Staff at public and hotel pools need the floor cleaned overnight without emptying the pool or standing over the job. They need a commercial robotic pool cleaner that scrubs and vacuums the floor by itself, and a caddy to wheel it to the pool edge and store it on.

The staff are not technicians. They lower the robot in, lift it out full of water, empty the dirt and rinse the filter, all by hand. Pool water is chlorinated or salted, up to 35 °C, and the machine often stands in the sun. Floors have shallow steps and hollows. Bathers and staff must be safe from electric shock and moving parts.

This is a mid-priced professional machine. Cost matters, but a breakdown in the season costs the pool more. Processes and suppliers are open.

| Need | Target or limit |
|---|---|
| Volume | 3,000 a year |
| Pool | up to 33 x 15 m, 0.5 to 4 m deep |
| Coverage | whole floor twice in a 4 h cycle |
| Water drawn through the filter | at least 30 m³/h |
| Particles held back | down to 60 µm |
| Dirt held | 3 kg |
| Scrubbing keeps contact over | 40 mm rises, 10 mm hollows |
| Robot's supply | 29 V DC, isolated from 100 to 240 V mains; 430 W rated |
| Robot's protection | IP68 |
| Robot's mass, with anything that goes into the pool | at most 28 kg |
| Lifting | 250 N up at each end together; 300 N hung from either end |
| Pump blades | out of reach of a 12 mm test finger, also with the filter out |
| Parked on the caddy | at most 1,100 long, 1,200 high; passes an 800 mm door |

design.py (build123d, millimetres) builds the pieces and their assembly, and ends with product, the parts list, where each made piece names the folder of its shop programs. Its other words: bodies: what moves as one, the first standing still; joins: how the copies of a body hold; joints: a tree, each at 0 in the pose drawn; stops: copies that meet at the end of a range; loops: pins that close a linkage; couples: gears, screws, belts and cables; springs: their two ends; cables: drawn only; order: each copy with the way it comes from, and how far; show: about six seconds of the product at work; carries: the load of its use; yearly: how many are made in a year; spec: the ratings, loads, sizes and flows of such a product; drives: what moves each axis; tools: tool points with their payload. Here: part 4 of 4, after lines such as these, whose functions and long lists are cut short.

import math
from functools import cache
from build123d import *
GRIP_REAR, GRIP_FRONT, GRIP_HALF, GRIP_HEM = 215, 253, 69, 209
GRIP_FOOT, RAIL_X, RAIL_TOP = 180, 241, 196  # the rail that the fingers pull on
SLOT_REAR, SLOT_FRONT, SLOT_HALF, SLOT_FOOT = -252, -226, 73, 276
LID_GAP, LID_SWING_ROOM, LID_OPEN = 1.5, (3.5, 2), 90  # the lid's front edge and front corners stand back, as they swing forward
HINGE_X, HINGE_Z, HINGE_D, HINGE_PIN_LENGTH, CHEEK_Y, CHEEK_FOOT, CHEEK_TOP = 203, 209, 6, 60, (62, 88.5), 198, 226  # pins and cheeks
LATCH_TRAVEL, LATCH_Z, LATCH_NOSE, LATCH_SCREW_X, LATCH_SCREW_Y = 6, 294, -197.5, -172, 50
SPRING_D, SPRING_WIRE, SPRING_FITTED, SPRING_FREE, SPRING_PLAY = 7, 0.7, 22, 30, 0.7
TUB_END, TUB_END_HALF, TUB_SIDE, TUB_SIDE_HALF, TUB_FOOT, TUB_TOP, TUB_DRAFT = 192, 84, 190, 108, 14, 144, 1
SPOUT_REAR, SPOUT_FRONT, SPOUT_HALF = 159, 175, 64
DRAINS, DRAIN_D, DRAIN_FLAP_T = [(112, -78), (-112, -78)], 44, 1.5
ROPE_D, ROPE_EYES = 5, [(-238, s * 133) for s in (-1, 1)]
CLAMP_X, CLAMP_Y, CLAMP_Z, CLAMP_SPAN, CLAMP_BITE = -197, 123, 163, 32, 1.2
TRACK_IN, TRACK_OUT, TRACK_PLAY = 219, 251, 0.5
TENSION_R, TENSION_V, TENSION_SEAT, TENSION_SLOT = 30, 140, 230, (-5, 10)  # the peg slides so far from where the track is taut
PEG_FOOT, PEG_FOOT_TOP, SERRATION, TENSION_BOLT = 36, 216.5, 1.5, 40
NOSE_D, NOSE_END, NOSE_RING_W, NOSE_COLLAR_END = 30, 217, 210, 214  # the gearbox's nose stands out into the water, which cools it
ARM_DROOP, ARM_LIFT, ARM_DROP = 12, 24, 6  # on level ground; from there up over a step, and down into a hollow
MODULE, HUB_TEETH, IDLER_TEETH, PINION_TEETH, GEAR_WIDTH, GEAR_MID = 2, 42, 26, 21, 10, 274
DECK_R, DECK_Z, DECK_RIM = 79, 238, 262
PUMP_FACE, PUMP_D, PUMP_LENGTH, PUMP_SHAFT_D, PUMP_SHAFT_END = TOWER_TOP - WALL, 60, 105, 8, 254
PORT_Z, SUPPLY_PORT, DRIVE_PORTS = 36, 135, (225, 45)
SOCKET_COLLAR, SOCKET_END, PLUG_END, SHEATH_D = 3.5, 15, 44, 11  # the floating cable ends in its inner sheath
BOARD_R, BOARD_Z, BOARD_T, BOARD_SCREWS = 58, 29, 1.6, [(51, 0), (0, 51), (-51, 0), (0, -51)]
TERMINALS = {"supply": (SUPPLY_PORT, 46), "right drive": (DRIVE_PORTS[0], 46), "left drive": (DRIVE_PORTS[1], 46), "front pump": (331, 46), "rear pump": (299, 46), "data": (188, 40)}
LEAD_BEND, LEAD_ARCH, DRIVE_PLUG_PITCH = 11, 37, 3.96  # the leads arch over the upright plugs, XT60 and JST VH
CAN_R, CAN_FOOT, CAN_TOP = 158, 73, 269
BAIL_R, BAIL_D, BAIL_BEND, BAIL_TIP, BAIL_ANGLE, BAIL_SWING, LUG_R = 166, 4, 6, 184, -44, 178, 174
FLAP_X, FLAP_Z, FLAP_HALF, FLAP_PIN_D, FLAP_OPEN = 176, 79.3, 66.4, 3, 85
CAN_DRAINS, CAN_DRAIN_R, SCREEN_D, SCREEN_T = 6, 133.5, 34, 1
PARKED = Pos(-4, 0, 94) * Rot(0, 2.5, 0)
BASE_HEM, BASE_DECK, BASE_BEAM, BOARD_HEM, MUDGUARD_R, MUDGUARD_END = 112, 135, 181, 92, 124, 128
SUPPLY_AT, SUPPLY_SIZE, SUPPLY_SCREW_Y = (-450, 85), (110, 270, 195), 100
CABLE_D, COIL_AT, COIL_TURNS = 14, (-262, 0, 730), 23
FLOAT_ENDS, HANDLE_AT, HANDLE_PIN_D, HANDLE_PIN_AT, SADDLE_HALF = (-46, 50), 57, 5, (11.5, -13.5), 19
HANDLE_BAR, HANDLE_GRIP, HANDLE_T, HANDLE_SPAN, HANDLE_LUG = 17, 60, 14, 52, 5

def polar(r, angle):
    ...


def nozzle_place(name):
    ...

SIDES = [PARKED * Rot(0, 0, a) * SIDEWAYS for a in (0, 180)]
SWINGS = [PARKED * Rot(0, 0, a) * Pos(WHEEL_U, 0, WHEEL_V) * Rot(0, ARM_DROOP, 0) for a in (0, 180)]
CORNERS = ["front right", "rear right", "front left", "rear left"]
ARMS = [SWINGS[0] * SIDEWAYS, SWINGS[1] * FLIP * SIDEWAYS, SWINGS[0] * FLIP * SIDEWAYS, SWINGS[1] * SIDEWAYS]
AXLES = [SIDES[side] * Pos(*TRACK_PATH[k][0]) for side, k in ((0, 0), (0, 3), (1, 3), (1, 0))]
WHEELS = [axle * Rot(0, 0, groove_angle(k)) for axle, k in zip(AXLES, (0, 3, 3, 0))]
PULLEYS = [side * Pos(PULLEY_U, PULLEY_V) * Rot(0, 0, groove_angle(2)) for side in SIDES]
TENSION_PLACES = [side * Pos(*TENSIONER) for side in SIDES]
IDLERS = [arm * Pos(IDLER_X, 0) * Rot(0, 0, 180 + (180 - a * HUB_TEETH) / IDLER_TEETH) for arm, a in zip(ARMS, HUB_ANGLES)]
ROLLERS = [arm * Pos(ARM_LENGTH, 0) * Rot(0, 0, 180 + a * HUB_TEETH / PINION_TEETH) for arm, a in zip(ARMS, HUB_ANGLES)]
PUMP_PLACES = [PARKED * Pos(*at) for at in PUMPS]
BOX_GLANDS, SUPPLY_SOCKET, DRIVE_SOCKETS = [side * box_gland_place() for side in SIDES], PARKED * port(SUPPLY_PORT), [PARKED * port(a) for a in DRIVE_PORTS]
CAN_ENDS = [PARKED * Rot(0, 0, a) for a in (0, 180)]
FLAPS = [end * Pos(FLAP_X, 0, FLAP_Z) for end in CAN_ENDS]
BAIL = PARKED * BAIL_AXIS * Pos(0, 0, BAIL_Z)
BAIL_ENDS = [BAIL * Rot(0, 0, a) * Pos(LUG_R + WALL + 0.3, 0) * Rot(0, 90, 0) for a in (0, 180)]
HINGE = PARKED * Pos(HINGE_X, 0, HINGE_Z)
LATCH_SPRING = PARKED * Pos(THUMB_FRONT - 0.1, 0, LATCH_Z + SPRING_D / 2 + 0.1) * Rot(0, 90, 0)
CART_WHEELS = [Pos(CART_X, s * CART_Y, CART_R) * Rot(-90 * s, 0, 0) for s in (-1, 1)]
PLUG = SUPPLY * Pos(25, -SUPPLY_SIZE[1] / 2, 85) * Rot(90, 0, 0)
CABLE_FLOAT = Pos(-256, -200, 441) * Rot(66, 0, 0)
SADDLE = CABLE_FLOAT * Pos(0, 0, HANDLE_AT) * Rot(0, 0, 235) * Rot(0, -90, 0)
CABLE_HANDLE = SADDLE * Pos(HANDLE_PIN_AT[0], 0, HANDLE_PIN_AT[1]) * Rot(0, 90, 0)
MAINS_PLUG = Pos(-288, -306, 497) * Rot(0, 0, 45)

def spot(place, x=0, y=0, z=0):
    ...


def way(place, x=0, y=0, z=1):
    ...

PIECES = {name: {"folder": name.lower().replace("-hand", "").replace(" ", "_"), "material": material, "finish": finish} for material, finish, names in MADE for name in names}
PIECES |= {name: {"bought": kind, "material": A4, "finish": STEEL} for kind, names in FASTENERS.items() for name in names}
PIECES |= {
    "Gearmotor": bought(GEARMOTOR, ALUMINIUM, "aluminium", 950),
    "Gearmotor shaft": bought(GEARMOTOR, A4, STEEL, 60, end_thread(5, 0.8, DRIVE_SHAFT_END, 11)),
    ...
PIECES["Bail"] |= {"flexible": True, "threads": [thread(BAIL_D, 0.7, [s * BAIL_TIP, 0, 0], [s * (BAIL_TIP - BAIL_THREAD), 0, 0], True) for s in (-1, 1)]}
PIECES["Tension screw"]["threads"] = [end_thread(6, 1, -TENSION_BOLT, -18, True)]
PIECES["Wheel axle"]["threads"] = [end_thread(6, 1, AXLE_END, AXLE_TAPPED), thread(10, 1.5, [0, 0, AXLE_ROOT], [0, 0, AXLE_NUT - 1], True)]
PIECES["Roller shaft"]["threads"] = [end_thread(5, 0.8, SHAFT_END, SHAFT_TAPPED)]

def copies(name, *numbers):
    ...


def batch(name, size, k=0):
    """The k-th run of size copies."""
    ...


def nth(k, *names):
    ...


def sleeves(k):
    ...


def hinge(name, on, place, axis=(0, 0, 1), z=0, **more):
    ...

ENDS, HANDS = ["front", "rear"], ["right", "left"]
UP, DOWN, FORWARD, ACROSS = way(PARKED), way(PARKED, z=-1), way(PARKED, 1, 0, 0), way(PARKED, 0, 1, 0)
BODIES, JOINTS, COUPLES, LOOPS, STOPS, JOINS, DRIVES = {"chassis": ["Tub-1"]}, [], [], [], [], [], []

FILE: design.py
for k, hand in enumerate(HANDS):
    name, axis = f"{hand} drive", (0, 0, 2 * k - 1)
    BODIES[name] = nth(k, "Gearmotor shaft", "Drive pin", "Drive pulley", "Pulley screw")
    JOINTS += [hinge(name, "chassis", PULLEYS[k], axis, NOSE_END)]
    DRIVES += [{"joint": name, "by": nth(k, "Gearmotor", "Gearmotor shaft"), "rated": 3.5, "peak": 5, "speed": 390, "brake": False}]
    roller, race = f"{hand} tension roller", f"Bearing outer ring-{k + 9}"
    BODIES[roller] = [f"Tension roller-{k + 1}", race]
    JOINTS += [hinge(roller, "chassis", TENSION_PLACES[k], axis, TENSION_SEAT)]
    COUPLES += [{"follows": roller, "drive": name, "between": nth(k, "Tension roller", "Drive pulley"), "belt": f"Track-{k + 1}", "crossed": True}]
    JOINS += [[*nth(k, "Drive seal", "Gearmotor"), "press"], [*nth(k, "Drive pin", "Gearmotor shaft"), "press"], [race, f"Tension roller-{k + 1}", "press"]]
    BODIES[f"{hand} caddy wheel"] = nth(k, "Caddy rim", "Caddy tyre")
    JOINTS += [hinge(f"{hand} caddy wheel", "chassis", CART_WHEELS[k], axis)]

for k, end in enumerate(ENDS):
    # At 0 the roller lies on the cradle, as it does on the pool's floor; over a hollow the arms sink by ARM_DROP more, onto their lower posts
    right, left = (f"{CORNERS[n]} arm" for n in (k, k + 2))
    JOINTS += [hinge(right, "chassis", SWINGS[k], (0, -1, 0), range=[0, ARM_LIFT], holds_by="load"), hinge(left, "chassis", SWINGS[k], (0, -1, 0))]
    LOOPS += [{"between": [f"{CORNERS[n]} brush" for n in (k, k + 2)], "at": spot(ROLLERS[k]), "axis": ACROSS}]  # the centre pin takes the left arm along
    STOPS += [{"joint": right, "at": 0, "between": [sleeves(k)[-1], "Cradle-1"]}, {"joint": right, "at": ARM_LIFT, "between": [f"Arm plate-{k + 1}", "Right frame-1"]}]
    BODIES[f"{end} impeller"] = nth(k, "Pump shaft", "Impeller", "Impeller screw")
    JOINTS += [hinge(f"{end} impeller", "chassis", PUMP_PLACES[k], (0, 0, 1), DECK_Z)]
    DRIVES += [{"joint": f"{end} impeller", "by": nth(k, "Pump motor", "Pump shaft"), "rated": 0.3, "peak": 0.4, "speed": 17400, "brake": False}]
    JOINS += [[seal, f"Pump motor-{k + 1}", "press"] for seal in batch("Pump seal", 2, k)]
    JOINS += [[*nth(k, "Flap pin", "Inlet duct"), "glue"], [f"Inlet duct-{k + 1}", "Canister-1", "glue"], [*nth(k, "Hinge pin", "Hinge link"), "press"]]

for k, corner in enumerate(CORNERS):
    wheel, idler, roller, arm, axis = f"{corner} wheel", f"{corner} idler", f"{corner} brush", f"{corner} arm", (0, 0, k // 2 * 2 - 1)
    BODIES[arm] = nth(k, "Arm housing", "Arm plate", "Tie screw") + batch("Arm screw", 4, k)
    BODIES[wheel] = nth(k, "Wheel", "Hub gear") + batch("Bearing outer ring", 2, k)
    BODIES[idler] = nth(k, "Idler")
    BODIES[roller] = nth(k, "Pinion", "Roller shaft", "Roller core", "Cross pin", "Roller collar", "Corner brush", "Brush washer", "Brush screw") + sleeves(k) + (nth(k, "Centre pin", "Thrust washer") if k < 2 else [])
    # Wheel and arm both turn on the frame's axle; the wheel is hinged on the arm here, as its gears count their angles from there
    JOINTS += [hinge(wheel, arm, WHEELS[k], axis, TRACK_OUT), hinge(idler, arm, IDLERS[k], axis, GEAR_MID), hinge(roller, arm, ROLLERS[k], axis, GEAR_MID)]
    COUPLES += [{"follows": wheel, "drive": f"{HANDS[k // 2]} drive", "between": [f"Wheel-{k + 1}", f"Drive pulley-{k // 2 + 1}"], "belt": f"Track-{k // 2 + 1}"},
                {"follows": idler, "drive": wheel, "ratio": -HUB_TEETH / IDLER_TEETH, "between": nth(k, "Idler", "Hub gear")},
                {"follows": roller, "drive": idler, "ratio": -IDLER_TEETH / PINION_TEETH, "between": nth(k, "Pinion", "Idler")}]
    JOINS += [[race, f"Wheel-{k + 1}", "press"] for race in batch("Bearing outer ring", 2, k)] + [[*nth(k, "Cross pin", "Roller shaft"), "press"], [*nth(k, "Wheel clip", "Wheel axle"), "snap"]]
    JOINS += [[sleeve, f"Roller core-{k + 1}", "press"] for sleeve in sleeves(k)]

SCREENS = batch("Drain screen", CAN_DRAINS)
CAN_FLAPS, CAN_FLAP_SCREWS = (copies(name, *range(len(DRAINS) + 1, len(DRAINS) + CAN_DRAINS + 1)) for name in ("Drain flap", "Drain screw"))
BODIES |= {
    "lid": nth(0, "Lid", "Lid liner", "Rim gasket", "Cartridge gasket", "Front nozzle", "Rear nozzle", "Latch spring") + batch("Guard gasket", 2) + batch("Bleed flap", 2) + batch("Liner screw", 4) + batch("Hinge link", 2) + batch("Hinge pin", 2) + batch("Link screw", 4) + batch("Latch washer", 2) + batch("Latch screw", 2),
    "latch": ["Latch-1"],
    "filter": nth(0, "Canister", "Canister bottom", "Floor gasket", "Filter cartridge") + batch("Inlet duct", 2) + batch("Inlet hood", 2) + batch("Hood screw", 8) + batch("Flap pin", 2) + CAN_FLAPS + CAN_FLAP_SCREWS + SCREENS,
    "bail": ["Bail-1", *batch("Bail nut", 2)], "front flap": ["Inlet flap-1"], "rear flap": ["Inlet flap-2"],
    "mains plug": ["Mains plug-1"], "cable float": ["Cable float-1"], "cable handle": ["Cable handle-1"],
    "handle clamp": ["Handle saddle-1", "Cable clamp-2", "Handle pin-1", *batch("Clamp screw", 2, 1)],
}
LID_UP = {"latch": LATCH_TRAVEL, "lid": LID_OPEN}
JOINTS += [
    hinge("lid", "chassis", HINGE, (0, 1, 0), range=[0, LID_OPEN], after={"latch": LATCH_TRAVEL}, holds_by="hand"),
    {"name": "latch", "type": "slide", "on": "lid", "moves": "latch", "at": spot(PARKED, LATCH_SCREW_X, 0, LATCH_Z), "axis": FORWARD, "range": [0, LATCH_TRAVEL]},
    {"name": "filter", "type": "slide", "on": "chassis", "moves": "filter", "at": spot(PARKED, z=CAN_TOP), "axis": UP, "range": [0, 260], "after": LID_UP, "comes_out": True, "holds_by": "hand"},
    hinge("bail", "filter", BAIL, (1, 0, 0), range=[0, BAIL_SWING], after=LID_UP, holds_by="hand", slack=True),
    hinge("mains plug", "chassis", MAINS_PLUG, z=46, slack=True), hinge("cable float", "chassis", CABLE_FLOAT, slack=True), hinge("handle clamp", "chassis", SADDLE, (1, 0, 0), slack=True),
    hinge("cable handle", "handle clamp", CABLE_HANDLE, (0, 1, 0), slack=True),
    *(hinge(f"{end} flap", "filter", flap, (0, 1, 0), range=[0, FLAP_OPEN], holds_by="load") for end, flap in zip(ENDS, FLAPS)),
]
STOPS += [{"joint": "lid", "at": 0, "between": ["Lid-1", "Top shell-1"]}, {"joint": "lid", "at": LID_OPEN, "between": ["Hinge link-1", "Top shell-1"]}]
STOPS += [{"joint": "filter", "at": 0, "between": ["Inlet duct-1", "Tub-1"]}, {"joint": "bail", "at": 0, "between": ["Bail-1", "Inlet hood-1"]}]
STOPS += [{"joint": "latch", "at": at, "between": ["Latch-1", "Lid-1"]} for at in (0, LATCH_TRAVEL)] + [{"joint": f"{end} flap", "at": at, "between": nth(k, "Inlet flap", "Inlet duct")} for k, end in enumerate(ENDS) for at in (0, FLAP_OPEN)]
JOINS += [["Canister bottom-1", "Canister-1", "snap"], ["Front nozzle-1", "Lid-1", "glue"], ["Rear nozzle-1", "Lid-1", "glue"], ["Rim gasket-1", "Lid liner-1", "glue"], ["Cartridge gasket-1", "Lid liner-1", "glue"],
          ["Floor gasket-1", "Canister bottom-1", "glue"], *([soft, "Lid liner-1", "glue"] for soft in batch("Guard gasket", 2) + batch("Bleed flap", 2)), *([screen, "Canister bottom-1", "glue"] for screen in SCREENS),
          ["Cable plug-1", "Power supply-1", "press"],  # pushed in, and locked by its coupling ring
          ["Desiccant bag-1", "Pump base-1", "rests"], ["Handle pin-1", "Handle saddle-1", "press"], ["Remote holster-1", "Caddy handle-1", "clamp"], ["Remote-1", "Remote holster-1", "rests"],
          ["Cable hook-1", "Caddy handle-1", "weld"], ["Crossbar-1", "Caddy handle-1", "weld"]]
for k in (0, 1):  # the caddy is TIG welded
    JOINS += [[f"{name}-{k + 1}", other, "weld"] for name, other in (("Caddy leg", "Cradle-1"), ("Caddy foot", "Cradle-1"), ("Hook gusset", "Caddy handle-1"), ("Hook gusset", "Cable hook-1"))]
    JOINS += [[*nth(k, name, "Caddy leg"), "weld"] for name in ("Leg stub", "Axle bracket")]
    JOINS += [[*nth(k, "Leg cap", "Caddy leg"), "press"], [*nth(k, "Foot cap", "Caddy foot"), "press"], [f"Hub cap-{k + 1}", "Caddy axle-1", "clamp"], [f"Track-{k + 1}", "Cradle-1", "rests"]]


def put(names, source=None, travel=30, **more):
    return {"put": [names] if isinstance(names, str) else names, **({"from": source, "travel": travel} if source else {}), **more}


def group(name, *steps):
    return {"group": name, "steps": list(steps)}


def back(direction):
    return [-v for v in direction]


def rings(n):
    return [f"Bearing inner ring-{n}", f"Bearing outer ring-{n}"]


def side_steps(k):
    out, gland_way, hand = way(SIDES[k]), way(BOX_GLANDS[k]), HANDS[k]
    return [
        group(f"{hand} gearmotor", put(nth(k, "Gearmotor", "Gearmotor shaft")), put(nth(k, "Drive seal"), out, 40), put(nth(k, "Nose O-ring"), out, 40), put(nth(k, "Drive pin"), way(PULLEYS[k], 1, 0, 0), 40)),
        group(f"{hand} drive unit", put(nth(k, "Drive box")), put(nth(k, "Box gland"), gland_way), put(nth(k, "Small lock nut"), back(gland_way), 10),
              put(f"@{hand} gearmotor", back(out), 110), put(batch("Gearmotor screw", 3, k), back(out), 70), put(nth(k, "Box O-ring"), back(out)), put(nth(k, "Drive cover"), back(out)), put(batch("Drive cover screw", 6, k), back(out))),
        group(f"{hand} side", put(f"{hand.title()} frame-1"), put(batch("Wheel axle", 2, k), out, 120), put(batch("Axle washer", 2, k), back(out)), put(batch("Axle nut", 2, k), back(out))),
        put(f"@{hand} side", out, 160), put(batch("Frame screw", 4, k), out),
        put(f"@{hand} drive unit", path=[way(SIDES[k], 0, 0, -32), way(SIDES[k], 0, 140, 0)]), put(batch("Drive box screw", 4, k), out),
    ]


def track_steps(k):
    """The slack track is looped over the wheels' flanges; the tension roller, which tightens it, comes last."""
    out, hand, steps = way(SIDES[k]), HANDS[k], []
    for n in (2 * k, 2 * k + 1):
        steps += [group(f"{CORNERS[n]} wheel", put(nth(n, "Wheel")), put(rings(2 * n + 1), back(out)), put(rings(2 * n + 2), out)), put(f"@{CORNERS[n]} wheel", out, 90), put(nth(n, "Wheel clip"), way(AXLES[n], -1, 0, 0))]
    steps += [put(nth(k, "Drive pulley"), out, 70), put(nth(k, "Pulley screw"), out, 50), put(nth(k, "Track"), in_place="wound")]
    steps += [put(nth(k, "Tension peg"), out, 70), put(nth(k, "Tension screw"), path=[way(SIDES[k], z=-TENSION_BOLT - 16), way(PARKED, z=200)]), group(f"{hand} tension roller", put(nth(k, "Tension roller")), put(rings(k + 9), out))]
    return steps + [put(f"@{hand} tension roller", out, 70), put(nth(k, "Tension washer"), out, 50), put(nth(k, "Tension nut"), out, 50)]


def arm_steps(k):
    out, corner = way(ARMS[k]), CORNERS[k]
    return [
        group(f"{corner} arm", put(nth(k, "Arm housing")), *(put(nth(k, name), back(out), 60) for name in ("Hub gear", "Idler", "Pinion", "Arm plate")), put(batch("Arm screw", 4, k), back(out)), put(nth(k, "Tie screw"), out)),
        put(f"@{corner} arm", out, 60), put(nth(k, "Hub washer"), out), put(nth(k, "Hub screw"), out),
    ]


def roller_steps(k):
    out = way(ARMS[k])
    return [group(f"{CORNERS[k]} roller", put(nth(k, "Roller core")), put(nth(k, "Roller shaft"), out, 80), put(nth(k, "Cross pin"), way(ROLLERS[k], 1, 0, 0), 40), *(put(sleeve, out, 320) for sleeve in sleeves(k)), put(nth(k, "Roller collar"), out, 80))]


def brush_steps(k):
    """One end of the robot: the right arm, what lies between the arms, the left arm, the corner brushes."""
    left = way(SIDES[1])
    steps = arm_steps(k) + roller_steps(k) + roller_steps(k + 2) + [put(f"@{CORNERS[k]} roller", left, 620), put(nth(k, "Centre pin"), left, 520), put(nth(k, "Thrust washer"), left, 340), put(f"@{CORNERS[k + 2]} roller", left, 320)]
    steps += arm_steps(k + 2)
    return steps + [put(nth(n, name), way(ARMS[n])) for n in (k, k + 2) for name in ("Corner brush", "Brush washer", "Brush screw")]


PORTS = [("Supply socket-1", "Large lock nut-1", way(SUPPLY_SOCKET))] + [(f"Drive socket-{k + 1}", f"Small lock nut-{k + 3}", way(place)) for k, place in enumerate(DRIVE_SOCKETS)]
PUMP_STEPS = [
    group("pump base", put("Pump base-1"), *(step for body, lock, out in PORTS for step in (put(body, out), put(lock, back(out)))),
          put("Desiccant bag-1", UP, 50), put("Control board-1", UP, 40), put(batch("Board screw", 4), UP, 50), put("Tower O-ring-1", UP)),
    *(group(f"{end} pump motor", put(nth(k, "Pump motor", "Pump shaft")), *(put(seal, UP, 40) for seal in batch("Pump seal", 2, k)), put(nth(k, "Pump O-ring"), UP, 45)) for k, end in enumerate(ENDS)),
    group("pump unit", put("Pump tower-1"), *(put(f"@{end} pump motor", DOWN, 210) for end in ENDS), put(batch("Pump nut", 2), UP, 45),
          put("@pump base", DOWN), put(batch("Flange screw", 8), UP), put(batch("Impeller", 2), UP), put(batch("Impeller screw", 2), UP), put("Pump deck-1", UP, 40), put(batch("Deck screw", 4), UP, 70),
          *(put(plug, way(place)) for plug, place in zip(["Robot plug-1", *batch("Drive plug", 2)], [SUPPLY_SOCKET, *DRIVE_SOCKETS]))),  # the plugs are tightened on the bench
    put("@pump unit", UP, 260), put(batch("Pump unit screw", 4), UP),
]
FILTER_STEPS = [
    *(group(f"{end} duct", put(nth(k, "Inlet duct")), put(nth(k, "Inlet flap"), way(CAN_ENDS[k], -1, 0, 0), 50), put(nth(k, "Flap pin"), ACROSS, 160)) for k, end in enumerate(ENDS)),
    group("canister bottom", put("Canister bottom-1"), put(SCREENS, UP), put(CAN_FLAPS, DOWN), put(CAN_FLAP_SCREWS, DOWN), put("Floor gasket-1", DOWN)),
    group("filter", put("Canister-1"), *(put(f"@{end} duct", way(place, 1, 0, 0), 50) for end, place in zip(ENDS, CAN_ENDS)), put(batch("Inlet hood", 2), UP), put(batch("Hood screw", 8), UP),
          put("@canister bottom", DOWN, 45), put("Filter cartridge-1", UP, 210), put("Bail-1", UP), *(put(nth(k, "Bail nut"), way(end), 10) for k, end in enumerate(BAIL_ENDS))),
    put("@filter", UP, 260),
]
LID_STEPS = [
    group("lid liner", put("Lid liner-1"), put(batch("Bleed flap", 2), UP)),
    group("lid", put("Lid-1"), put("Latch spring-1", DOWN), put("Latch-1", DOWN, 50), put(batch("Latch washer", 2), DOWN), put(batch("Latch screw", 2), DOWN),
          put("@lid liner", DOWN), put(batch("Liner screw", 4), DOWN, 40), put(["Rim gasket-1", "Cartridge gasket-1", *batch("Guard gasket", 2)], DOWN), *(put(f"{end.title()} nozzle-1", way(PARKED * nozzle_place(end)), 130) for end in ENDS),
          put(batch("Hinge link", 2), DOWN), put(batch("Link screw", 4), DOWN)),
    put("@lid", way(PARKED * Rot(0, -40, 0)), 250, turn={"at": spot(HINGE), "axis": ACROSS, "angle": LID_OPEN}),  # it is hooked in upright, and swung shut
    *(put(nth(k, "Hinge pin"), path=[way(SIDES[k], z=-HINGE_PIN_LENGTH - 4), way(PARKED, z=-230)]) for k in (0, 1)),
]
Z_UP, Z_DOWN = [0, 0, 1], [0, 0, -1]
CADDY_STEPS = [
    group("caddy handle", put("Caddy handle-1"), put("Crossbar-1", Z_DOWN, 470), put("Cable hook-1", [1, 0, 0]), put(batch("Hook gusset", 2), [1, 0, -1]), put("Remote holster-1", Z_DOWN, 640)),
    group("caddy", put("Cradle-1"), put(batch("Caddy leg", 2), [-1, 0, 0]), put(batch("Leg stub", 2), Z_UP, 60), put(batch("Caddy foot", 2), Z_DOWN), put(batch("Axle bracket", 2), [-1, 0, 0]),
          put(batch("Leg cap", 2) + batch("Foot cap", 2), Z_DOWN), put("Caddy axle-1", [0, 1, 0], 660),
          *(put(nth(k, *names), way(CART_WHEELS[k]), 100) for k in (0, 1) for names in (["Axle spacer"], ["Caddy rim", "Caddy tyre"], ["Hub cap"])),
          put("Caddy base-1", Z_UP, 260), put("Power supply-1", Z_UP), put(batch("Supply screw", 2), Z_DOWN), put("Cable plug-1", way(PLUG)),
          put("@caddy handle", Z_UP, 160), put(batch("Handle bolt", 4), [1, 0, 0], 50), put(batch("Handle nut", 4), [-1, 0, 0], 12), put("Remote-1", Z_UP, 70)),
    put("@caddy", path=[[0, 0, -20], [-700, 0, 0]]), put("Mains plug-1", [0, -1, 0]),
    put("Cable float-1", in_place="threaded"), group("handle", put("Handle saddle-1"), put("Cable handle-1", way(SADDLE, z=-1)), put("Handle pin-1", way(SADDLE, 0, 1, 0), 55)),
    put("@handle", way(SADDLE, z=-1), 12), put("Cable clamp-2", way(SADDLE), 15), put(batch("Clamp screw", 2, 1), way(SADDLE, z=-1), 18),
]
ORDER = [
    put("Tub-1"), put(batch("Drain flap", 2), DOWN), put(batch("Drain screw", 2), DOWN), *PUMP_STEPS, *side_steps(0), *side_steps(1),
    put(batch("Float", 2), UP, 130), put(batch("Float washer", 2), UP), put(batch("Float screw", 2), UP), put("Cable clamp-1", UP), put(batch("Clamp screw", 2), DOWN, 40),
    *track_steps(0), *track_steps(1), put("Front bumper-1", UP, 160), put(batch("Front bumper screw", 6), UP, 70), put("Top shell-1", UP, 140), put(batch("Shell screw", 8), UP, 80),
    *FILTER_STEPS, *LID_STEPS, put("Rear bumper-1", back(FORWARD), 110), put(batch("Rear bumper screw", 6), DOWN, 280), *brush_steps(0), *brush_steps(1),
    *(step for k, hand in enumerate(HANDS) for step in (put(f"{hand.title()} panel-1", way(SIDES[k]), 60), put(batch("Panel screw", 5, k), way(SIDES[k]), 40))),
    *CADDY_STEPS,
]


def through(place, *points):
    """Points (x, y, z), with a direction (x, y, z, dx, dy, dz) where it is set."""
    spots = [p[:3] for p in points]
    ways = [p[3:] or tuple(Vector(spots[min(k + 1, len(spots) - 1)]) - Vector(spots[max(k - 1, 0)])) for k, p in enumerate(points)]
    return [["chassis", spot(place, *p), way(place, *Vector(d).normalized())] for p, d in zip(spots, ways)]


def along_z(place, *heights):
    return through(place, *((0, 0, z, 0, 0, math.copysign(1, heights[-1] - heights[0])) for z in heights))


def terminal(name, offset=0):
    angle, r = TERMINALS[name]
    return PARKED * Rot(0, 0, angle) * Pos(r, offset, BOARD_Z + BOARD_T)


def arch(place):
    """A lead from the base's wall rises beside its plug on the board, and enters it from above."""
    return through(place, (8, 0, 16, 0, 0, 1), (15, 0, 26.5, 1, 0, 0.4), (2 * LEAD_BEND, 0, LEAD_ARCH, 0, 0, 1), (LEAD_BEND, 0, LEAD_ARCH + LEAD_BEND, -1, 0, 0), (0, 0, LEAD_ARCH, 0, 0, -1), (0, 0, 0, 0, 0, -1))


def coil():
    """The spare cable, hung over the hook in loose turns."""
    points = []
    for k in range(12 * COIL_TURNS - 2):
        t, angle = k / 12, 180 - 30 * k
        layer = (math.sin(2.4 * t) + 1) / 2
        y, z = polar(288 + 36 * layer, angle)[0], polar(222 + 68 * layer, angle)[1]
        points.append((COIL_AT[0] + 64 - 128 * t / COIL_TURNS + 4 * math.sin(1.7 * t), y, COIL_AT[2] + z))
    return points


# Rails: mains through the ground-fault plug to the supply, whose switch cuts all drives; 29 V, 20.7 A from the supply through the floating cable (2 x 4 mm2, and a data core for J6)
# to J1, with 23.5 V left at the rated 14.7 A; all four motors at their limits take 19.7 A. 5 V and 3.3 V, 0.1 A, from the board's regulators (fuse F5) for the controller, the gyroscope and the Hall sensors.
# Pump motors: 5 A each, cut off at 6.5 A, from Q1 and Q2 behind the 10 A fuses F1 and F2, by two leads each.
# Gearmotors: 2.3 A each, held to 3.3 A by the bridges U4 and U5 behind the 5 A fuses F3 and F4, by five cores each with the Hall sensor's.
# The remote talks to the supply's receiver; supply and controller talk both ways on the data core.
SHEATH_END = (-125, 124, 104, 0, 0, 1)
MAIN_CABLE = through(PARKED, SHEATH_END, (-125, 124, 118, 0, 0, 1), (CLAMP_X + 22, CLAMP_Y, CLAMP_Z, -1, 0, 0), (CLAMP_X - 20, CLAMP_Y, CLAMP_Z, -1, 0, 0), (-272, 76, 180, 0, -1, 0),
                     (-256, -22, 166, 0.2, -1, 0), (-243, -60, 202, 0, 0, 1), (-239, -20, 236, 0, 1, 0), (-239, 8, 236, 0, 1, 0), (-239, 48, 276, 0, 0, 1), (-239, 48, 306, 0, 0, 1))
MAIN_CABLE += through(Pos(), (-236, 4, 458, -0.2, -1, 0), (-254, -84, 424, -0.1, -1, -0.25))

MAIN_CABLE += [["cable float", spot(CABLE_FLOAT, z=z), way(CABLE_FLOAT)] for z in (FLOAT_ENDS[0], 0, FLOAT_ENDS[1])] + [["handle clamp", spot(SADDLE, x), way(CABLE_FLOAT)] for x in (0, 20)]
MAIN_CABLE += through(Pos(), (-238, -322, 538, 0.35, -0.15, 1), *coil(), (-345, -90, 430, -0.4, -0.8, -0.6), (-395, -135, 340, -0.3, -0.2, -1), (-420, -142, 268, -0.1, 0, -1)) + along_z(PLUG, 46, 40)
CABLES = [{"d": CABLE_D, "finish": "#1f6fc0 rubber", "through": MAIN_CABLE}, {"d": SHEATH_D, "finish": "black rubber", "through": along_z(SUPPLY_SOCKET, PLUG_END - 2, PLUG_END + 4) + through(PARKED, SHEATH_END)}]
# The pull rope is knotted under the shelf at both ends, and comes taut while the cable between its two clamps is still slack
ROPE_ENDS = [through(PARKED, (x, y, TUB_TOP - 12, 0, 0, 1), (x, y, TUB_TOP + 3, 0, 0, 1)) for x, y in ROPE_EYES]
PULL_ROPE = ROPE_ENDS[0] + through(PARKED, (-292, -205, 224, -0.4, -0.6, 0.7)) + through(Pos(), (-318, -254, 430, -0.3, 0.2, 1), (-329, -250, 472, -0.1, -0.2, 1))
PULL_ROPE += [["cable handle", spot(CABLE_HANDLE, HANDLE_BAR, s * (HANDLE_SPAN + 3)), way(CABLE_HANDLE, 0, 1, 0)] for s in (-1, 0, 1)]
PULL_ROPE += through(Pos(), (-213, -274, 414, 0, 1, 0.2), (-245, -246, 419, -1, 0.4, 0)) + through(PARKED, (-304, -190, 294, -0.3, 1, -0.3), (-296, 50, 222, 0.2, 1, -0.3), (-258, 126, 186, 0.7, 0.5, -0.6))
PULL_ROPE += [[body, at, back(heading)] for body, at, heading in ROPE_ENDS[1][::-1]]
CABLES += [{"d": ROPE_D, "finish": "black rubber", "through": PULL_ROPE}]
CABLES += [{"d": 9, "finish": "black rubber", "through": [["mains plug", spot(MAINS_PLUG, z=46), Z_UP]] + through(
    Pos(), (-326, -284, 596, -0.8, 0.5, 0.1), (-384, -252, 575), (-392, -170, 560), (-392, -40, 560), *((-392 - k, 120 + polar(105, 135 - 45 * k)[0], 505 + polar(58 - k, 135 - 45 * k)[1]) for k in range(1, 20)),
    (-430, 150, 400, 0, -0.2, -1), (-430, 148, BASE_DECK + SUPPLY_SIZE[2], 0, 0, -1))}]
for k, hand in enumerate(HANDS):
    route = along_z(BOX_GLANDS[k], -19, 24) + through(SIDES[k], (-15, 190, 172, 0, -1, 0), (-15, 90, 172, 0, -1, 0), (-62, 42, 158, -0.9, -0.1, -0.45), (-104, PORT_Z, 124, -0.3, 0, -1)) + along_z(DRIVE_SOCKETS[k], PLUG_END + 3, PLUG_END - 2)
    cores = [through(DRIVE_SOCKETS[k], (0, 2 * pin, -8, 0, 0, -1)) + arch(terminal(f"{hand} drive", pin * DRIVE_PLUG_PITCH)) for pin in range(-2, 3)]
    CABLES += [{"d": 6, "finish": "black rubber", "through": route}] + [{"d": 1.7, "finish": "grey plastic", "through": core} for core in cores]
CABLES += [{"d": 3.4, "finish": f"{colour} plastic", "through": through(SUPPLY_SOCKET, (1, s * 3, -8, 0, 0, -1)) + arch(terminal("supply", s * 3.6))} for s, colour in ((1, "red"), (-1, "black"))]
CABLES += [{"d": 1.5, "finish": "white plastic", "through": through(SUPPLY_SOCKET, (-5, 0, -8, 0, 0, -1)) + through(terminal("supply"), (11, 7, 13, -0.4, 1, 0.3)) + through(terminal("data"), (-4, -18, 22, 0, 1, 0), (0, 2.5, 10, 0, 0, -1), (0, 2.5, 0, 0, 0, -1))}]
for k, (end, place) in enumerate(zip(ENDS, PUMP_PLACES)):  # the leads lie in a loop, long enough to plug in with the base beside the tower
    for s, colour in ((-1, "red"), (1, "black")):
        start, turn = 180 * k, TERMINALS[f"{end} pump"][0] + 330
        loop = [(*polar(38 + 1.5 * s, start + (turn - start) * n / 10), 86 - 10 * k - 2.2 * n) for n in range(11)]
        lead = through(place * Rot(0, 0, start), (s * 1.5, -20, PUMP_FACE - PUMP_LENGTH, 0, 0, -1)) + through(PARKED, *loop) + through(terminal(f"{end} pump", s * 2), (0, 0, 12, 0, 0, -1), (0, 0, 0, 0, 0, -1))
        CABLES += [{"d": 2.4, "finish": f"{colour} plastic", "through": lead}]

CADDY_GRAMS = 11400  # the caddy with its supply and remote: an estimate, added to the robot's 25 kg, which include some 5 kg of cable

product = {
    "name": "Commercial pool cleaning robot on its caddy",
    "yearly": 3000,
    "pieces": PIECES, "bodies": BODIES, "joins": JOINS, "joints": JOINTS, "stops": STOPS, "couples": COUPLES, "loops": LOOPS, "drives": DRIVES, "cables": CABLES, "order": ORDER,
    "springs": [{"copy": "Latch spring-1", "from": ["latch", spot(LATCH_SPRING)], "to": ["lid", spot(LATCH_SPRING, z=SPRING_FITTED)]}],
    "tools": [{"on": "Canister-1", "at": spot(PARKED, z=CAN_FOOT + 40), "payload_kg": 3}],
    "show": [
        {"move": {"right drive": 540, "left drive": 540, "front impeller": 2160, "rear impeller": 2160, "front flap": FLAP_OPEN, "rear flap": FLAP_OPEN}, "seconds": 1.5, "steady": True},
        {"move": {"right drive": 900, "left drive": 180, "front impeller": 3600, "rear impeller": 3600, "front right arm": ARM_LIFT, "rear right arm": ARM_LIFT}, "seconds": 1, "steady": True},
        {"move": {"front right arm": 0, "rear right arm": 0, "front flap": 0, "rear flap": 0, "latch": LATCH_TRAVEL}, "seconds": 0.5},
        {"move": {"lid": LID_OPEN}, "seconds": 1.2},
        {"move": {"bail": 90}, "seconds": 0.8},
        {"move": {"filter": 200}, "seconds": 1},
    ],
    "carries": [{"on": ["Cable hook-1"], "newtons": 70}],
    "spec": {
        "grams": 25000 + CADDY_GRAMS, "volts": 29, "watts": 430, "ip": 68,  # the robot's ratings; the supply on the caddy is IP54
        "loads": [{"on": name, "newtons": newtons, "way": pull, "at": spot(PARKED, *at)} for name, newtons, pull, at in (  # carried level by both handles, and hung wet from one
            ("Rear bumper-1", 250, UP, (SLOT_REAR - 2, 0, SLOT_FOOT)), ("Front bumper-1", 250, UP, (GRIP_REAR - 1, 0, GRIP_HEM)),
            ("Rear bumper-1", 300, back(FORWARD), (SLOT_REAR, 0, SLOT_FOOT + 12)), ("Front bumper-1", 300, FORWARD, (RAIL_X, 0, GRIP_FOOT + 8)))],
        "flows": [{"of": "water", "bar": 0.05, "in": spot(place, (SPOUT_REAR + SPOUT_FRONT) / 2, 0, TUB_FOOT + 4), "out": spot(PARKED * nozzle_place(end), z=-10), "open": {f"{end} flap": FLAP_OPEN}} for end, place in zip(ENDS, CAN_ENDS)],
    },
}
